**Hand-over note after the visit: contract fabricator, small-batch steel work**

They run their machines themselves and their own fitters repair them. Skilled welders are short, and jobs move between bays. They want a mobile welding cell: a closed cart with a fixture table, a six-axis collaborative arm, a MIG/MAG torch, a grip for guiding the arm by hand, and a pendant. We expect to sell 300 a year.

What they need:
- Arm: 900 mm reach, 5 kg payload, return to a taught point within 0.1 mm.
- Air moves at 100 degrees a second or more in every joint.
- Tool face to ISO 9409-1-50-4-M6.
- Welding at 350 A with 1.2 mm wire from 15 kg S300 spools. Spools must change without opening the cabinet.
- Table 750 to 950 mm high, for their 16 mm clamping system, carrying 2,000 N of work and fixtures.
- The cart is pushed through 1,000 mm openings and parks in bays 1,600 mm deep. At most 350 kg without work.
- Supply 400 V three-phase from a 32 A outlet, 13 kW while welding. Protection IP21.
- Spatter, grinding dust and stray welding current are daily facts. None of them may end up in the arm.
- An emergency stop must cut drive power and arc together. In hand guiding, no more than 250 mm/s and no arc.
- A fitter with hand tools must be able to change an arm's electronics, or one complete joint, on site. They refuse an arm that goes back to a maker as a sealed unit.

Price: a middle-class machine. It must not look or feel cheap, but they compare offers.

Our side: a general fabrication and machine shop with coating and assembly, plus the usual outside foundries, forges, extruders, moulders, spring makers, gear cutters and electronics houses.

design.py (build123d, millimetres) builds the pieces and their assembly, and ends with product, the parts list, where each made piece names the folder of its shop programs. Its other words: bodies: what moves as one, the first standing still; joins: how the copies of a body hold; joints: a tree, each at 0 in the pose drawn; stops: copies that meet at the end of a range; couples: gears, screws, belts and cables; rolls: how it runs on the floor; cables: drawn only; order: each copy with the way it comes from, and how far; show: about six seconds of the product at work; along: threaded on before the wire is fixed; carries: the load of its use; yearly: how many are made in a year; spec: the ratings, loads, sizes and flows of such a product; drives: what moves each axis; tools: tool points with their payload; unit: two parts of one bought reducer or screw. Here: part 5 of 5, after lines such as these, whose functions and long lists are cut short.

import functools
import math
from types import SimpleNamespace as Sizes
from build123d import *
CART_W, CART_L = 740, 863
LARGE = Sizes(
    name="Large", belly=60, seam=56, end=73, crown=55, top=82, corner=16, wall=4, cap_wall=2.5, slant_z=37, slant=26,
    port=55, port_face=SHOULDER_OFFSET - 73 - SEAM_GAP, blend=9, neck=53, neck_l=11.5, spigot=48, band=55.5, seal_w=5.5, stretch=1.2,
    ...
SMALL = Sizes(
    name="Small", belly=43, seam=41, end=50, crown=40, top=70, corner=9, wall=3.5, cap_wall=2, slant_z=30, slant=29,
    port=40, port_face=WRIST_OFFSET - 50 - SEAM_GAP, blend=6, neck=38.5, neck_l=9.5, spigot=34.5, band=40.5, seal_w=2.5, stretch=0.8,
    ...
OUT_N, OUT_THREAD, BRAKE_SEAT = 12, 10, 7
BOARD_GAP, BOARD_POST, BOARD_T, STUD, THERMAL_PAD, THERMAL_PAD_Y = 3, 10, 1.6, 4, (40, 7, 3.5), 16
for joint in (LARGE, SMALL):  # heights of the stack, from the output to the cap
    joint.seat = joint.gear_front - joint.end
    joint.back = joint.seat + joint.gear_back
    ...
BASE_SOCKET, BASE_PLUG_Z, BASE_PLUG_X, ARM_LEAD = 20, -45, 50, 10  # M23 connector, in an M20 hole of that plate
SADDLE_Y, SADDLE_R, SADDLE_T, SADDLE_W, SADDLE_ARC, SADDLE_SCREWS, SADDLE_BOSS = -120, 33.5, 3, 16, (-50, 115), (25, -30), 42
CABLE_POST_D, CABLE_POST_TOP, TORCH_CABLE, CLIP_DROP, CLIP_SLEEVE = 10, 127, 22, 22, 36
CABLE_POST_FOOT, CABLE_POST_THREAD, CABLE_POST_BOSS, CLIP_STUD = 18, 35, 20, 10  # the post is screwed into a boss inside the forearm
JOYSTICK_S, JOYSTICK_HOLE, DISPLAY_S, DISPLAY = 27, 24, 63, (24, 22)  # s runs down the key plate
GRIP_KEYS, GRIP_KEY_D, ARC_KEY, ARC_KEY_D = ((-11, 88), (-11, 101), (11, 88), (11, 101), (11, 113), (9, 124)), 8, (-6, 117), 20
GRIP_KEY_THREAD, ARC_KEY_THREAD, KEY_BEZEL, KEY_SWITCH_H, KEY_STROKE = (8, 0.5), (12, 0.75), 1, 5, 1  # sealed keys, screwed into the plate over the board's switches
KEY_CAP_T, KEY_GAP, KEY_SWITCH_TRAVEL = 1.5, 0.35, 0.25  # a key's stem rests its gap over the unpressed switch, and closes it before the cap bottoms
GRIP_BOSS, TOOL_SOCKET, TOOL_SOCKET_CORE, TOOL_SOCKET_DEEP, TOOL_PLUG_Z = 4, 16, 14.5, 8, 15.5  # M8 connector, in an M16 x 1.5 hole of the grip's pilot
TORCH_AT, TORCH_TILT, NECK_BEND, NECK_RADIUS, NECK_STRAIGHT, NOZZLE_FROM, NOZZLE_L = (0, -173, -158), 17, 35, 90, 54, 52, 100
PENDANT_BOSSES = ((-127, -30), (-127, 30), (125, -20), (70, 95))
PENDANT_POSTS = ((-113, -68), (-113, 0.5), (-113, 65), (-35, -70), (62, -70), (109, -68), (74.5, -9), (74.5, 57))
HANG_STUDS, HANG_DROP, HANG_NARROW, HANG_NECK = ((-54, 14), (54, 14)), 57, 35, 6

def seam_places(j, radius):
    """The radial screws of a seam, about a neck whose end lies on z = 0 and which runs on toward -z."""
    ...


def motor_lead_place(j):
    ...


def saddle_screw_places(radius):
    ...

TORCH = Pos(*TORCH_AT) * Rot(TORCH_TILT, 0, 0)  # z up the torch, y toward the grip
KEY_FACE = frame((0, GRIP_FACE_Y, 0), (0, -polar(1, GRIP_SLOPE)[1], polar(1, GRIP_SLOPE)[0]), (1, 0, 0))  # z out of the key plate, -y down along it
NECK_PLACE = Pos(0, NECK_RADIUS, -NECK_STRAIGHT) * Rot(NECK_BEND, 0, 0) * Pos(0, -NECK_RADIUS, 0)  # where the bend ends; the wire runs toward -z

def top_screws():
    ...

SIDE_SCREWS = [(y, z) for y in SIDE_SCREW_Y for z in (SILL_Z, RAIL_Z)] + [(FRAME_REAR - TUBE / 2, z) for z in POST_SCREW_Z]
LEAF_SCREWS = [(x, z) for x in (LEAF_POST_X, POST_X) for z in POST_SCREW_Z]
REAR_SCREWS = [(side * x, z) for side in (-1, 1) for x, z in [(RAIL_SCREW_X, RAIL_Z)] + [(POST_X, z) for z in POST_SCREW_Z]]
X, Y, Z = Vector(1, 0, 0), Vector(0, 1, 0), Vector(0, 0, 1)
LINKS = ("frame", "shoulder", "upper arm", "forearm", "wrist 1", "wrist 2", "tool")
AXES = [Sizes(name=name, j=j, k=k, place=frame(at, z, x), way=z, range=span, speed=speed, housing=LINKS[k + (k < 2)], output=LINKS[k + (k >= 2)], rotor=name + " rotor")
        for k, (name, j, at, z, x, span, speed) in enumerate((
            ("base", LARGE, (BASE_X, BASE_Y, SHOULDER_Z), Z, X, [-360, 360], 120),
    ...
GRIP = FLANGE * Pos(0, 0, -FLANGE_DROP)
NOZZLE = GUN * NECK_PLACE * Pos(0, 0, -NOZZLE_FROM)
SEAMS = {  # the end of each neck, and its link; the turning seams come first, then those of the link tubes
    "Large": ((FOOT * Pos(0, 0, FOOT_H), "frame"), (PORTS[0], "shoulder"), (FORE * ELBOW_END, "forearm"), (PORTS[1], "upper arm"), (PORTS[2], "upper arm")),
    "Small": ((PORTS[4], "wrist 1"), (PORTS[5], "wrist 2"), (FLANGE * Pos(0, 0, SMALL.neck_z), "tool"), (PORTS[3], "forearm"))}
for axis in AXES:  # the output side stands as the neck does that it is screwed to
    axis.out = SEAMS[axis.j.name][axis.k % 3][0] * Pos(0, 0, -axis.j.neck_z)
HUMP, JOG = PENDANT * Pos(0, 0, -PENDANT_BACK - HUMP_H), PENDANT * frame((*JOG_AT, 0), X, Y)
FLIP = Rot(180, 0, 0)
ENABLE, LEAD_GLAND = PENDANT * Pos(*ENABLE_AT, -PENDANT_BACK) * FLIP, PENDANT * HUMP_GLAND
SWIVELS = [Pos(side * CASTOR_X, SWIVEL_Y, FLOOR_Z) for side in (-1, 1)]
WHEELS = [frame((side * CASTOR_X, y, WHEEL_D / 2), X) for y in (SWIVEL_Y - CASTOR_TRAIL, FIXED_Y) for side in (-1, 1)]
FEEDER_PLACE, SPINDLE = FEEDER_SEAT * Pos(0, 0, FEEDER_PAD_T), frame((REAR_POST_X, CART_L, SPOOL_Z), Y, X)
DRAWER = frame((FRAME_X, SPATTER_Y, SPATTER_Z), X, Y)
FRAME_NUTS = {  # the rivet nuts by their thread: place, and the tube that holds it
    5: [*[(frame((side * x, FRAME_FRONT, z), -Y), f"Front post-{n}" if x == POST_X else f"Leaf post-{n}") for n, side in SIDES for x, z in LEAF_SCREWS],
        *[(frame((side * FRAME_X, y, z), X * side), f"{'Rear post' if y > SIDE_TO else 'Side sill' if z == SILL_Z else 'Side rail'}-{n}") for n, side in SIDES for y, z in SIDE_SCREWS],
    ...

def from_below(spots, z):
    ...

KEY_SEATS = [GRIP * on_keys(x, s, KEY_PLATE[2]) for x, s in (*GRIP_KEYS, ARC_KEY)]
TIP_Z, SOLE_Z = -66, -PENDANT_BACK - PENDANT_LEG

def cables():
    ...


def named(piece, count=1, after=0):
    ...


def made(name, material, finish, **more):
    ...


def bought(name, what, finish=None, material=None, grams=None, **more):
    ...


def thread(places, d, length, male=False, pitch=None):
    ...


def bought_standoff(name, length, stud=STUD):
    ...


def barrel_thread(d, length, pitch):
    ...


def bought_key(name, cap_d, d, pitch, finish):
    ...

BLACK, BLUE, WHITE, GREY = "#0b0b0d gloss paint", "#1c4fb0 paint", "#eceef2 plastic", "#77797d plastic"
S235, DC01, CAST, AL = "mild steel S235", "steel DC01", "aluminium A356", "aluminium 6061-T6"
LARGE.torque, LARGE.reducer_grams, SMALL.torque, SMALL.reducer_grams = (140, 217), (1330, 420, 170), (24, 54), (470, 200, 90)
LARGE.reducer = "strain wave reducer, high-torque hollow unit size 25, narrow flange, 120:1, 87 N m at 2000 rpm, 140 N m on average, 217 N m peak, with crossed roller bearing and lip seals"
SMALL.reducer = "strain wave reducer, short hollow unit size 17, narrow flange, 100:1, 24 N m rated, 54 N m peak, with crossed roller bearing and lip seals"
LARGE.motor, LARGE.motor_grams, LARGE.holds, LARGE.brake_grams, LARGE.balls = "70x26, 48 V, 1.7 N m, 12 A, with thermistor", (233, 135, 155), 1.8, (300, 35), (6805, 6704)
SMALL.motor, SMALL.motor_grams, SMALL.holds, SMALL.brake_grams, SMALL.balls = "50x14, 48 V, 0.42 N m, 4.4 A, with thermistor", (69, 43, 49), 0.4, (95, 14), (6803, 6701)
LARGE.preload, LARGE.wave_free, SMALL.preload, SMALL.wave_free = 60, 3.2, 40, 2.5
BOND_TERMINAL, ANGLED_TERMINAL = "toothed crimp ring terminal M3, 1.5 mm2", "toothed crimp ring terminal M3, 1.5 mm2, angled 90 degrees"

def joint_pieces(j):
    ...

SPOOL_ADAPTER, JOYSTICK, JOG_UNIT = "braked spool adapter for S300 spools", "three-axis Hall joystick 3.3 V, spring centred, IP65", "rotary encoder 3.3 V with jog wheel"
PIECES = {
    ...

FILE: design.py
    **made("Foot", CAST, BLUE), **made("Foot cover", "aluminium 5052-H32", "#111214 paint"), **made("Upper arm", CAST, BLUE), **made("Tool flange", AL, "polished aluminium"),
    **made("Forearm", CAST, BLUE, threads=thread([Pos(0, SADDLE_Y, SADDLE_R)], CABLE_POST_D, SADDLE_R - CABLE_POST_FOOT)),
    **made("Foot plate", "phenolic laminate", "black plastic"), **bought("Foot bush", "insulating shoulder bush M8, 16 x 10 x 13.5, glass-epoxy", "black plastic", "FR4"), **bought("Foot washer", "ISO7089 M8", "zinc steel"),
    **bought("Foot dowel", "zirconia dowel pin 6 m6 x 20", "white plastic", "ceramic", 3.4), **bought("Foot bolt", "ISO4762 M8x40", "zinc steel"), **bought("Foot cover screw", "ISO7380 M3x6", "blackened steel"),
    **bought("Foot bolt cap", "insulating silicone end cap, bore 15.6 x 12, wall 1.7", "#c9cbd0 rubber", "silicone"),
    **bought("Foot earth lug", "toothed crimp ring terminal M4, 1.5 mm2", "tin", "copper"), **bought("Foot earth screw", "ISO7380 M4x8", "zinc steel"),
    **bought("Flange earth lug", ANGLED_TERMINAL, "tin", "copper"), **bought("Flange earth screw", "ISO7380 M3x6", "zinc steel"),
    **bought("Base socket", "M23 hybrid panel connector, keyed, screened, leading earth pole, 2 x 28 A and 4 signal poles", "nickel", "zinc", 60, threads=thread([Pos(0, 0, 10)], BASE_SOCKET, 10, True, 1.5) + thread([Pos(0, 0, -16)], 23, 10, True, 1)),
    **bought("Base plug", "M23 hybrid angled cable plug, keyed, screened, leading earth pole, 2 x 28 A and 4 signal poles", "nickel", "zinc", 130, threads=thread([Pos(0, 0, -16)], 23, 10, pitch=1)),
    **joint_pieces(LARGE), **joint_pieces(SMALL), **bought("Large thermal pad", "self-adhesive thermal gap pad 3.5 mm, 6 W/mK, 40 x 7", "#8fa6c4 rubber", "silicone"),
    **made("Saddle", AL, BLUE), **bought("Saddle screw", "ISO7380 M4x10"), **bought("Cable post nut", "ISO4032 M10", "blackened steel"),
    **made("Cable post", "alloy steel 42CrMo4", "chrome",
           threads=thread([Pos(0, 0, CABLE_POST_FOOT) * FLIP], CABLE_POST_D, CABLE_POST_THREAD, True) + thread([Pos(0, 0, CABLE_POST_TOP + CLIP_STUD)], 6, CLIP_STUD - 2, True)),
    **bought("Cable clip", "lined pipe clip 22 mm with an M6 boss and a kink guard", "zinc steel", "steel", 40, threads=thread(from_below([(0, 0)], -CLIP_DROP), 6, 10.5)),
    **made("Grip body", AL, "#4a4c50 paint"), **made("Key plate", "aluminium 5052-H32", "#2e3034 paint"), **made("Grip board", "FR4", "green"), **made("Grip gasket", "foam", "black rubber"),
    **bought("Grip dowel", "ISO2338 6x12"), **bought("Grip screw", "ISO4762 M6x20"), **bought_standoff("Grip standoff", BOARD_POST), **bought("Grip board screw", "ISO7380 M3x6"), **bought("Key plate screw", "ISO7380 M3x8", "blackened steel"),
    **bought("Tool socket", "M8 panel connector, keyed, screened, IP67, 4 poles, 4 A, M16 x 1.5", "nickel", "brass", 14, threads=barrel_thread(TOOL_SOCKET, 6, 1.5) + thread([Pos(0, 0, 10)], 8, 6, True, 1)),
    **bought("Tool plug", "M8 angled cable plug, keyed, screened, 4 poles, 4 A", "black plastic", "PA6", 6, threads=thread([Pos(0, 0, 10)], 8, 6, pitch=1)),
    **bought("Key switch", f"tact switch 6 x 6 x {KEY_SWITCH_H}, travel {KEY_SWITCH_TRAVEL}", "black plastic", "PA6", 0.3),
    **bought_key("Grip key", GRIP_KEY_D, *GRIP_KEY_THREAD, "#d9dbdf plastic"), **bought_key("Arc key", ARC_KEY_D, *ARC_KEY_THREAD, "#e9c21c plastic"),
    **bought("Grip display", "OLED module 0.96 inch, 3.3 V, I2C", "#35c9c0 plastic", "glass", 4), **bought("Display glass", "toughened cover glass 32 x 30 x 1.1 with a rim of sealing tape", "clear", "glass"),
    **bought("Joystick base", JOYSTICK, "#b9bcc4 plastic", "PA6", 25, threads=barrel_thread(JOYSTICK_HOLE, 8, 1)), **bought("Joystick lever", JOYSTICK, "black rubber", "PA6", 20),
    **made("Torch clamp", AL, "aluminium"), **made("Torch sleeve", "acetal (POM)", "black plastic"), **made("Handle block", AL, "aluminium"), **made("Handle", "acetal (POM)", "#e9c21c plastic"),
    **bought("Clamp dowel", "ISO2338 4x12"), **bought("Torch key", "zirconia dowel pin 4 m6 x 10", "white plastic", "ceramic", 0.8),
    **bought("Clamp screw", "ISO4762 M5x30"), **bought("Pinch screw", "ISO4762 M5x20"), **bought("Block screw", "ISO4762 M4x50"), **bought("Handle screw", "ISO4762 M6x30"),
    **bought("Torch body", "machine welding torch body 350 A, gas cooled, with keyway", "black plastic", "PA6", 380, threads=thread([Pos(0, 0, 4)], 16, 20, pitch=1)),
    **bought("Torch neck", "swan neck 35 degrees, 350 A, with tip holder", "#1d1e21 paint", "brass", 330, threads=thread([Pos(0, 0, 3)], 16, 19, True, 1)
             + thread([NECK_PLACE * Pos(0, 0, -NOZZLE_FROM)], 16, 16, True, 1) + thread([NECK_PLACE * Pos(0, 0, TIP_Z - NOZZLE_FROM) * FLIP], 8, 8)),
    **bought("Gas nozzle", "gas nozzle, bore 16", "nickel", "copper", threads=thread([Location()], 16, 16, pitch=1)),
    **bought("Contact tip", "contact tip M8 for 1.2 mm wire", "copper", "copper", threads=thread([Pos(0, 0, 7)], 8, 7, True))}


# ---- Bodies, joins and the order of assembly
def part(axis, piece):
    """The copies of a piece in one joint."""
    j = axis.j
    count = {"reducer screw": j.gear_n, "output screw": OUT_N, "can screw": j.can_n, "brake screw": 3, "reader screw": 2,
             "cap standoff": len(j.cap_angles), "cover screw": len(j.cap_angles), "board spacer": 4, "board screw": 4}.get(piece, 1)
    return [] if piece == "thermal pad" and j is SMALL else named(f"{j.name} {piece}", count, count * (axis.k % 3))


def parts(axis, *pieces):
    return [copy for piece in pieces for copy in part(axis, piece)]


def seam(j, n):
    """Screws, seal and band of a seam."""
    rings = (f"seam seal-{n + 1}", f"seam band-{n + 1}") if n < 3 else (f"link ring-{n - 2}", f"link band-{n - 2}")
    return named(f"{j.name} seam screw", j.seam_n, n * j.seam_n), *[f"{j.name} {ring}" for ring in rings]


GRIP_COPIES = [copy for piece, count in (
    ("Tool flange", 1), ("Grip body", 1), ("Grip dowel", 1), ("Grip screw", 4), ("Grip standoff", 4), ("Grip board", 1), ("Grip board screw", 4), ("Grip key bezel", len(GRIP_KEYS)), ("Arc key bezel", 1), ("Grip display", 1),
    ("Key plate", 1), ("Key plate screw", 4), ("Joystick base", 1), ("Joystick lever", 1), ("Joystick nut", 1), ("Torch clamp", 1), ("Clamp screw", 2), ("Pinch screw", 1), ("Torch sleeve", 1), ("Torch body", 1),
    ("Torch neck", 1), ("Gas nozzle", 1), ("Contact tip", 1), ("Handle block", 1), ("Block screw", 2), ("Handle", 1), ("Handle screw", 1),
    ("Tool socket", 1), ("Tool plug", 1), ("Clamp dowel", 2), ("Torch key", 1), ("Key switch", len(GRIP_KEYS) + 1), ("Grip gasket", 1), ("Display glass", 1),
    ("Flange earth lug", 1), ("Flange earth screw", 1)) for copy in named(piece, count)]
CASTOR_WHEELS = (("left front wheel", "left fork", "Front wheel-1"), ("right front wheel", "right fork", "Front wheel-2"), ("left rear wheel", "frame", "Rear wheel-1"), ("right rear wheel", "frame", "Rear wheel-2"))


PLUNGERS = [*[(f"key {n + 1}", f"Grip key-{n + 1}", f"Grip key bezel-{n + 1}") for n in range(len(GRIP_KEYS))], ("arc key", "Arc key-1", "Arc key bezel-1")]


def bodies():
    found = {link: [] for link in LINKS}
    found["upper arm"] += ["Upper arm-1"]
    found["forearm"] += ["Forearm-1", "Saddle-1", *named("Saddle screw", 2), "Cable post-1", "Cable post nut-1", "Cable clip-1"]
    found["tool"] += GRIP_COPIES
    for axis in AXES:
        found[axis.housing] += parts(axis, "housing", "cap", "gasket", "flexspline housing", "reducer screw", "motor can", "lead bush", "can screw", "stator", "windings", "bearing outer ring", "brake", "brake screw",
                                     "carrier", "steady outer ring", "encoder reader", "reader screw", "thermal pad", "board spacer", "drive board", "harness tie", "board screw", "cap standoff", "cover screw",
                                     "wave washer", "earth post", "angled earth lug", "earth lug", "earth screw")
        found[axis.output] += parts(axis, "circular spline", "output flange", "output screw", "cable tube", "cable sleeve", "output encoder ring", "steady inner ring")
        found[axis.rotor] = parts(axis, "wave generator", "rotor shaft", "rotor", "bearing inner ring", "brake disc", "motor encoder ring", "ring screw")
    for j in (LARGE, SMALL):
        for n, (_, link) in enumerate(SEAMS[j.name]):
            screws, *rings = seam(j, n)
            found[link] += screws + rings
    return {**found, "left fork": ["Castor fork-1"], "right fork": ["Castor fork-2"], **{name: [copy] for name, _, copy in CASTOR_WHEELS},
            "spool": ["Spool hub-1", "Wire spool-1", "Spool nut-1"], "jog wheel": ["Jog wheel-1"], **{name: [cap] for name, cap, _ in PLUNGERS},
            "drawer": ["Spatter tray-1", "Tray front-1", "Tray pull-1", *named("Tray screw", 4), *named("Tray nut", 4), *named("Tray magnet", 2)]}


def joins():
    welds = [("Floor plate-1", copy) for copy in (*named("Front post", 2), *named("Rear post", 2), "Centre post-1", "Feeder post-1", *named("Side sill", 2), "Front sill-1")]
    welds += [(f"Side rail-{n}", copy) for n in (1, 2) for copy in (f"Front post-{n}", f"Rear post-{n}", "Cross rail-3", "Cross rail-4")]
    welds += [(rail, f"{post}-{n}") for rail, post in (("Cross rail-1", "Front post"), ("Cross rail-2", "Rear post")) for n in (1, 2)]
    welds += [("Cross rail-1", "Centre post-1"), ("Cross rail-2", "Feeder post-1"), ("Arm pad-1", "Cross rail-3"), ("Arm pad-1", "Cross rail-4"), ("Switch tray-1", "Left panel-1")]
    welds += [(post, member) for post in named("Leaf post", 2) for member in ("Front sill-1", "Cross rail-1")]
    welds += [("Tray guide-1", "Cross rail-1"), ("Tray guide-2", "Cross rail-3"), ("Return pad-1", "Top plate-1")]
    found = [[a, b, "weld"] for a, b in welds]  # MAG fillet welds; the switch tray is TIG tacked
    found += [[f"M{d} rivet nut-{n + 1}", tube, "crimp"] for d, nuts in FRAME_NUTS.items() for n, (_, tube) in enumerate(nuts)]
    for axis in AXES:
        for a, b, kind in (("rotor shaft", "wave generator", "press"), ("rotor", "rotor shaft", "glue"), ("stator", "motor can", "glue"), ("bearing inner ring", "rotor shaft", "press"),
                           ("output encoder ring", "cable tube", "glue"), ("cable tube", "output flange", "glue"), ("cable sleeve", "cable tube", "glue"), ("lead bush", "motor can", "press"),
                           ("steady outer ring", "carrier", "glue"), ("harness tie", "drive board", "tie"), ("gasket", "housing", "glue")):
            found.append([*parts(axis, a, b), kind])
    found += [[dowel, "Top plate-1", "glue"] for dowel in named("Foot dowel", 2)] + [[dowel, "Grip body-1", "press"] for dowel in ("Grip dowel-1", *named("Clamp dowel", 2))]
    found += [["Foot plate-1", "Foot-1", "glue"], ["Torch key-1", "Torch clamp-1", "glue"], ["Vent seal-1", "Rear panel-1", "glue"], ["Wire conduit-1", "Wire feeder-1", "press"],
              ["Wire conduit-1", "Wire guide-1", "press"], ["Grip gasket-1", "Grip body-1", "glue"], ["Display glass-1", "Key plate-1", "glue"]]
    found += [[cap, ring, "press"] for cap, ring in zip(named("Foot bolt cap", 4), named("Foot washer", 4))]
    found += [[*parts(axis, "thermal pad", "carrier"), "glue"] for axis in AXES if axis.j is LARGE]
    found += [[magnet, "Spatter tray-1", "glue"] for magnet in named("Tray magnet", 2)]
    found += [[copy, "Grip board-1", "solder"] for copy in (*named("Key switch", len(GRIP_KEYS) + 1), "Grip display-1")]
    return found + [["Torch sleeve-1", "Torch clamp-1", "clamp"], ["Torch body-1", "Torch sleeve-1", "clamp"],
                    ["Fascia-1", "Pendant front-1", "glue"], ["Pendant display-1", "Fascia-1", "glue"],
                    *[[stud, "Pendant holder-1", "rests"] for stud in named("Hang stud", 2)]]


def put(copies, way=None, travel=40, **more):
    step = {"put": [copies] if isinstance(copies, str) else copies, **more}
    return step if way is None else {**step, "from": [round(v, 5) for v in way], "travel": travel}


def group(name, *steps):
    return {"group": name, "steps": list(steps)}


def joint_steps(axis):
    """Builds a joint aside, as the group of its name."""
    up, name = axis.way, axis.name
    add_on = lambda way, travel, *pieces: put(parts(axis, *pieces), way, travel)
    return [
        group(f"{name} can", put(part(axis, "motor can")), add_on(-up, 60, "wave washer"), add_on(-up, 50, "stator", "windings"),
              add_on((axis.place * motor_lead_place(axis.j)).z_axis.direction, 15, "lead bush")),
        group(f"{name} cartridge", put(parts(axis, "flexspline housing", "circular spline", "wave generator")), add_on(up, 30, "rotor shaft"), add_on(up, 70, "rotor"),
              add_on(up, 50, "bearing outer ring", "bearing inner ring"), put(f"@{name} can", up, 80), add_on(up, 70, "can screw")),
        group(f"{name} output", put(part(axis, "output flange")), add_on(up, 20, "cable tube"), add_on(-up, 140, "cable sleeve")),
        group(f"{name} carrier", put(part(axis, "carrier")), add_on(-up, 20, "steady outer ring", "steady inner ring")),
        group(f"{name} board", put(part(axis, "drive board")), put(part(axis, "harness tie"), in_place="tied")),
        group(name, put(part(axis, "housing")), put(f"@{name} cartridge", -up, 130), add_on(-up, 40, "reducer screw"), put(f"@{name} output", -up, 140), add_on(-up, 30, "output screw"),
              add_on(up, 60, "brake", "brake disc"), add_on(up, 40, "motor encoder ring"), add_on(-axis.place.x_axis.direction, 12, "ring screw"), add_on(up, 40, "output encoder ring"), put(f"@{name} carrier", up),
              add_on(up, 50, "brake screw"), add_on(up, 30, "encoder reader"), add_on(up, 30, "reader screw"), add_on(up, 30, "thermal pad", "board spacer"), put(f"@{name} board", up),
              *[add_on(up, 50, piece) for piece in ("board screw", "cap standoff", "gasket")])]


def rivet_nut_steps():
    return [put(copies, way, 14) for way in (-Y, -X, X, Y, Z) for d, nuts in FRAME_NUTS.items()
            if (copies := [f"M{d} rivet nut-{n + 1}" for n, (at, _) in enumerate(nuts) if at.z_axis.direction.dot(way) > 0.5])]


def seam_steps(j, n):
    screws, seal, band = seam(j, n)
    ways = [(SEAMS[j.name][n][0] * at).z_axis.direction for at in seam_places(j, j.neck)]
    return [put(screw_copy, way, 16) for screw_copy, way in zip(screws, ways)] + [put(ring, in_place="opened") for ring in (band, seal)]  # the rubber rings are stretched on


def order():
    keys, torch, across = KEY_FACE.z_axis.direction, TORCH.z_axis.direction, X
    nozzle, gland, leaf, side = NOZZLE.z_axis.direction, LEAD_GLAND.z_axis.direction, len(LEAF_SCREWS), len(SIDE_SCREWS)
    return [
        put("Floor plate-1"), put([*named("Front post", 2), *named("Rear post", 2), "Feeder post-1"], Z), put([*named("Side sill", 2), "Front sill-1"], Z), put(named("Side rail", 2), Z, 60),
        put(named("Leaf post", 2), Z), put(named("Cross rail", 4), Z, 60), put("Centre post-1", -Y), put("Arm pad-1", Z), put("Tray guide-1", Y), put("Tray guide-2", -Y),
        *rivet_nut_steps(), put("Pendant gland-2", -Y), put("Gland nut-2", Y, 60), put("Post grommet-1", Y),
        put(["Castor plate-1", "Castor fork-1", "Front wheel-1"], -Z), put(["Castor plate-2", "Castor fork-2", "Front wheel-2"], -Z),
        put(["Castor bracket-1", "Rear wheel-1"], -Z), put(["Castor bracket-2", "Rear wheel-2"], -Z),
        *[put([f"Castor bolt-{n + 1}" for n in range(16) if n % 4 // 2 == k], path=[[0, 0, -14], [side * 30, 0, 0], [0, 0, -200]]) for k, side in enumerate((-1, 1))],
        put("Earth lug-1", Z), put("Earth bolt-1", Z),
        put("Welding source-1", Y, 700), put("Controller-1", path=[[0, 0, 25], [350, 0, 0]]), put(named("Unit bolt", 8), -Z),
        group("top", put("Top plate-1"), *[put(f"Return {piece}-1", -Z) for piece in ("pad", "lug", "washer", "spring washer", "bolt")]), put("@top", Z), put(named("Top screw", len(top_screws())), Z), put(named("Stand plug", 4), Z),
        put(["Left leaf-1", "Right leaf-1"], -Y, 60), put(named("Panel screw", 2 * leaf), -Y),
        group("left side", put("Left panel-1"), put("Switch tray-1", X), put("Legend plate-1", -X), put(["Start button-1", "Selector switch-1"], -X, 80),
              put(named("Switch nut", 2), X), put(["Start contact block-1", "Selector contact block-1"], X)),
        put("@left side", -X, 90), put(named("Panel screw", side, 2 * leaf), -X),
        group("rear", put("Rear panel-1"), put(["Grommet-1", "Mains inlet-1"], Y), put(named("Inlet screw", 4), Y), put(named("Inlet nut", 4), -Y),
              put("Earth lug-2", -Y), put("Earth bolt-2", -Y), put("Earth nut-1", Y), put("Vent seal-1", -Y)),
        put("@rear", Y, 60), put(named("Panel screw", len(REAR_SCREWS), 2 * (leaf + side)), Y),
        put("Feeder shelf-1", Y), put(["Spool spindle-1", "Spool hub-1"], Y), put(named("Shelf screw", 8), Y, 22),
        put("Feeder pad-1", Z), put("Wire feeder-1", Z), *[put(named(piece, 4), -Z) for piece in ("Feeder bush", "Feeder washer", "Feeder screw")],
        put("Wire conduit-1", X), put("Wire guide-1", -Z), put("Wire spool-1", Y, 140), put("Spool nut-1", Y),
        put("Spool cover-1", path=[[0, 0, -2], [0, 160, 0]]), put(named("Spool cover screw", 2), -Z),
        put(named("Holder spacer", 2), -Y), put("Pendant holder-1", -Y), put(named("Holder screw", 2), -Y, 60),
        group("pendant face", put("Pendant front-1"), put("Fascia-1", Y), put("Pendant display-1", Y), put("Emergency stop button-1", -Y), put("Stop button nut-1", Y)),
        group("jog", put("Jog encoder-1"), put("Jog encoder nut-1", X, 10), put("Jog wheel-1", X)),
        group("pendant", put("Pendant back-1"), put([*named("Hang stud", 2), "Enabling switch-1"], Y), put("Enabling switch nut-1", -Y), put("Pendant gland-1", gland, 45), put("Gland nut-1", -gland, 12),
              put("Pendant board-1", -Y), put(named("Pendant screw", len(PENDANT_POSTS)), -Y), put("Keypad-1", -Y), put("@jog", -Y), put("@pendant face", -Y),
              put(named("Pendant screw", len(PENDANT_BOSSES), len(PENDANT_POSTS)), Y), put("Hand strap-1", Y), put(named("Rubber foot", 4), Y), put(named("Rubber foot screw", 4), Y)),
        put("@pendant", path=[[0, 0, HANG_DROP], [0, -60, 0]]),

        group("foot", put("Foot-1"), *[put(copy, -Z, 50) for copy in (*named("Foot earth lug", 2), "Foot earth screw-1")], put("Foot plate-1", -Z), put("Base socket-1", -Z), put("Base socket nut-1", Z, 80)),
        put(named("Foot dowel", 2), Z), put("@foot", Z), *[put(named(piece, 4), Z, 60) for piece in ("Foot bush", "Foot washer", "Foot bolt", "Foot bolt cap")],
        put("Base plug-1", path=[[0, 0, -15], [200, 0, 0], [0, 0, -120], [400, 0, 0]]),
        *[step for n, way in ((0, -Y), (1, Y)) for step in (put(f"Foot cover-{n + 1}", way), put(named("Foot cover screw", 2, 2 * n), way))],
        *[step for axis in AXES for step in joint_steps(axis)],
        # Before each seam closes, its lead is fed through the two pieces, slim plugs first
        put("@base", Z), *seam_steps(LARGE, 0), put("@shoulder", X), *seam_steps(LARGE, 1), put("Upper arm-1", Z), *seam_steps(LARGE, 3), put("@elbow", Z), *seam_steps(LARGE, 4),
        put("Forearm-1", -X), *seam_steps(LARGE, 2), put("@wrist 1", -Y), *seam_steps(SMALL, 3), put("@wrist 2", X), *seam_steps(SMALL, 0), put("@wrist 3", -Y), *seam_steps(SMALL, 1),
        group("flange", put("Tool flange-1"), put("Flange earth lug-1", Z), put("Flange earth screw-1", Z)), put("@flange", -Z), *seam_steps(SMALL, 2),
        *[put(part(axis, piece), axis.way, travel) for axis in AXES  # once the leads are plugged
          for piece, travel in (("angled earth lug", 30), ("earth post", 25), ("earth lug", 20), ("earth screw", 20), ("cap", 80), ("cover screw", 20))],
        put("Saddle-1", X + Z / 2), *[put(f"Saddle screw-{n + 1}", at.z_axis.direction) for n, at in enumerate(saddle_screw_places(SADDLE_R))],
        group("post", put("Cable post-1"), put("Cable post nut-1", -Z)), put("@post", Z), put("Cable clip-1", Z),

        group("keys", put("Grip board-1"), put([*named("Key switch", len(GRIP_KEYS) + 1), "Grip display-1"], keys)),
        group("joystick", put("Key plate-1"), put(["Joystick base-1", "Joystick lever-1"], keys), put("Joystick nut-1", -keys),
              *[put(unit, keys) for _, *unit in PLUNGERS], put("Display glass-1", keys)),
        group("grip", put("Grip body-1"), put(["Grip dowel-1", "Tool socket-1"], Z), put(named("Clamp dowel", 2), -torch), put(named("Grip standoff", 4), keys), put("@keys", keys), put(named("Grip board screw", 4), keys),
              put("Grip gasket-1", keys), put("@joystick", keys), put(named("Key plate screw", 4), keys), put("Tool plug-1", Z)),
        put("@grip", -Z), put(named("Grip screw", 4), -Z), put("Torch clamp-1", -torch), put(named("Clamp screw", 2), -torch),
        put("Torch sleeve-1", torch), put("Torch key-1", across), put("Torch body-1", torch), put("Pinch screw-1", -across),
        put("Torch neck-1", -torch, 25), put("Contact tip-1", -nozzle, 12), put("Gas nozzle-1", path=[[round(v, 3) for v in -nozzle * NOZZLE_L]]),
        put("Handle block-1", -across), put(named("Block screw", 2), -across, 60), put("Handle-1", torch), put("Handle screw-1", -torch),
        put("Right panel-1", X), put(named("Panel screw", side, 2 * leaf + side), X),  # this side stays open until the leads are plugged
        group("drawer", put("Spatter tray-1"), put(named("Tray magnet", 2), -X), put("Tray front-1", X), put("Tray pull-1", X), put(named("Tray screw", 4), X), put(named("Tray nut", 4), -X)),
        put("@drawer", X, CART_W + 10)]


def hinge(name, on_body, moves, place, **more):
    return {"name": name, "type": "hinge", "on": on_body, "moves": moves, "at": tuple(place.position), "axis": [round(v, 6) for v in place.z_axis.direction], **more}


def slide(*words, **more):
    return {**hinge(*words, **more), "type": "slide"}


def pose(seconds, *angles, **more):
    return {"move": {**{axis.name: angle for axis, angle in zip(AXES, angles)}, **more}, "seconds": seconds}


SEAM_RUN = ((-40.2, -23.1, 32, 4.7, -11.3, 20.6), (-27.2, -26.9, 34.8, 6.4, -11.9, 7.3), (-11.8, -26.8, 35.7, 10.6, -11.9, -8.3), (3.8, -22.7, 34.5, 16.6, -11, -24.3))
product = {
    "name": "Mobile cobot welding cell with a six-axis collaborative robot arm",
    "yearly": 300,
    "pieces": PIECES,
    "bodies": bodies(),
    # The screws of the arm, grip, cable post, feeder and drawer, the castor bolts and the stand plugs take medium thread locker, which is not listed
    "joins": joins(),
    "joints": [*[hinge(axis.name, LINKS[axis.k], LINKS[axis.k + 1], axis.place, range=axis.range) for axis in AXES],
               *[hinge(axis.rotor, axis.housing, axis.rotor, axis.place) for axis in AXES],
               *[hinge(f"{side} swivel", "frame", f"{side} fork", SWIVELS[n], holds_by=[f"Castor plate-{n + 1}", f"Castor fork-{n + 1}"]) for n, side in enumerate(("left", "right"))],
               *[hinge(name, on_body, name, at) for (name, on_body, _), at in zip(CASTOR_WHEELS, WHEELS)],
               hinge("spool", "frame", "spool", SPINDLE, holds_by=["Spool spindle-1", "Spool hub-1"]), hinge("jog wheel", "frame", "jog wheel", JOG),
               *[slide(name, "tool", name, seat, range=[-KEY_GAP - KEY_SWITCH_TRAVEL, 0], holds_by=unit) for (name, *unit), seat in zip(PLUNGERS, KEY_SEATS)],
               slide("drawer", "frame", "drawer", DRAWER, range=[0, CART_W], comes_out=True, holds_by=["Tray magnet-1", "Left panel-1"])],
    "stops": [{"joint": "drawer", "at": 0, "between": ["Tray magnet-1", "Left panel-1"]}],
    "couples": [{"follows": axis.rotor, "drive": axis.name, "ratio": -axis.j.ratio if axis.k < 2 else axis.j.ratio, "unit": True,
                 "between": parts(axis, "wave generator", "flexspline housing" if axis.k < 2 else "circular spline")} for axis in AXES],
    # Stretched out level, the shoulder holds 91 N m with grip and torch, and 135 with 5 kg more. Its reducer bears 140 on average and 217 at start and stop;
    # at an efficiency of 0.7 its motor gives 144 N m at 12 A and 216 at 18 A. Through the gearing its brake holds 310 N m; the reducer bears 395 in an emergency stop, the output screws 370.
    # The ranges are the arm's own; the controller's zones keep it off the cart and limit the twist of the torch cable.
    "drives": [{"joint": axis.name, "by": parts(axis, "stator", "rotor"), "rated": axis.j.torque[0], "peak": axis.j.torque[1], "speed": axis.speed, "brake": True} for axis in AXES],
    "tools": [{"on": "Tool flange-1", "at": tuple(GRIP.position), "payload_kg": 5}],
    "rolls": {"along": [0, 1, 0], "wheels": [[name, copy] for name, _, copy in CASTOR_WHEELS]},

    # 400 V, 32 A: mains inlet -> isolator and breakers in the controller -> welding source (26 A) and the controller's supplies; floor plate and rear panel each have an earth stud on bare metal.
    # 48 V, 21 A peak: controller -> two safety contactors -> base connector -> harness with CAN, from drive board to drive board through the hollow joints. 2 mm2 carry each pole as far as the elbow,
    #   on a 30 A plug at a board's eye and on four contacts of 7 A at its edge. The elbow's board feeds the wrists through a 7 A fuse, ahead of their 0.5 mm2 and their contacts of 8 and 7 A;
    #   they take 2.5 A at full speed, and each of their boards has a 7 A fuse too.
    # Earth: controller -> base connector -> stud in the foot -> 1.5 mm2 from post to post, one on each joint's carrier -> tool flange, and by its screws the grip. The screen of each CAN pair,
    #   and that of the base connector, ends in the earth wire's lug.
    # Logic feed, 48 V fused at 1 A and always on: controller -> harness -> each board's microcontroller and encoder reader (encoder lead) -> tool connector -> grip board (joystick lead, display, seven keys).
    # Safety feed, 48 V fused at 2 A, on contacts of 2.5 A: the stop circuit -> harness -> each 24 V brake (0.4 A, pulsed half the time; brake lead) and the switch of each board's gate-driver supply. The motors can't feed it,
    #   so without it the bridges are dead and the brakes shut, whatever the firmware does. With the contactors open, the controller's key gives it back to free one chosen brake.
    # Each drive board: a three-phase bridge for its motor (large 12 A, 18 A for seconds, on a 30 A plug; small 4.4 and 8 A, on an 8.5 A plug; motor leads) and an input for the winding's thermistor (its lead).
    # Each lead of the harness is finished and tested before it is fitted. Its end for a board's eye has slim keyed plugs, which pass sleeve and eye one after the other: XT30 (11.5 across corners),
    #   Nano-Fit (8), DF13 (7.4) and the earth lug (6), in bores of 14 (large) and 8.95 (small). The wide Micro-Fit plugs pass no tube. The boards' plugs, and the ties that hold the leads to the frame, are not drawn
    # 24 V, 2 A: controller -> pendant lead -> pendant board (keys, jog encoder, 5 V display); start button and selector switch on two leads of their own.
    # The stop button's two break contacts and the enabling switch's two contacts run through the pendant lead to the stop circuit: it drops the contactors and the safety feed, and stops the source
    #   through the link lead. The key selector has a contact for each mode, and the stop circuit trips unless just one is closed. Automatic: only the start button acts. Pendant: the jog keys act
    #   while the enabling switch is held half way. Hand guiding: the pendant hangs up, the arm is limited in force and to 250 mm/s, it moves only while the joystick is held over, and no arc strikes.
    # Welding circuit, 350 A in 70 mm2: source -> feeder -> torch cable -> contact tip -> work -> top plate -> its pad -> return lead -> source. The arm is insulated from table and torch and has
    #   its own earth wire, so a worn torch cable or a touch of the wire sends current that way, and the source's monitor shuts it down.
    # 42 V, 4 A: source -> control lead -> feeder motor and gas valve. Shielding gas: the user's hose -> socket and valve of the feeder -> torch cable -> nozzle.
    "cables": cables(),
    "order": order(),
    "show": [pose(1.2, -50, -17.5, 20, -3.5, -10.5, 30.5), pose(0.5, -50, -16.5, 27.3, 4.7, -10.5, 30.5),
             *[{**pose(0.7, *angles, spool=-90 * (n + 1)), "steady": True} for n, angles in enumerate(SEAM_RUN)], pose(0.6, 17, -13.5, 14.5, 1, 0, -17), pose(1, 0, 0, 0, 0, 0, 0)],
    "carries": [{"on": ["Top plate-1"], "newtons": 2000}],
    "spec": {"grams": 305000, "volts": 400, "watts": 13000, "ip": 21}}  # the whole cell while it welds; the arm takes 350 W of it
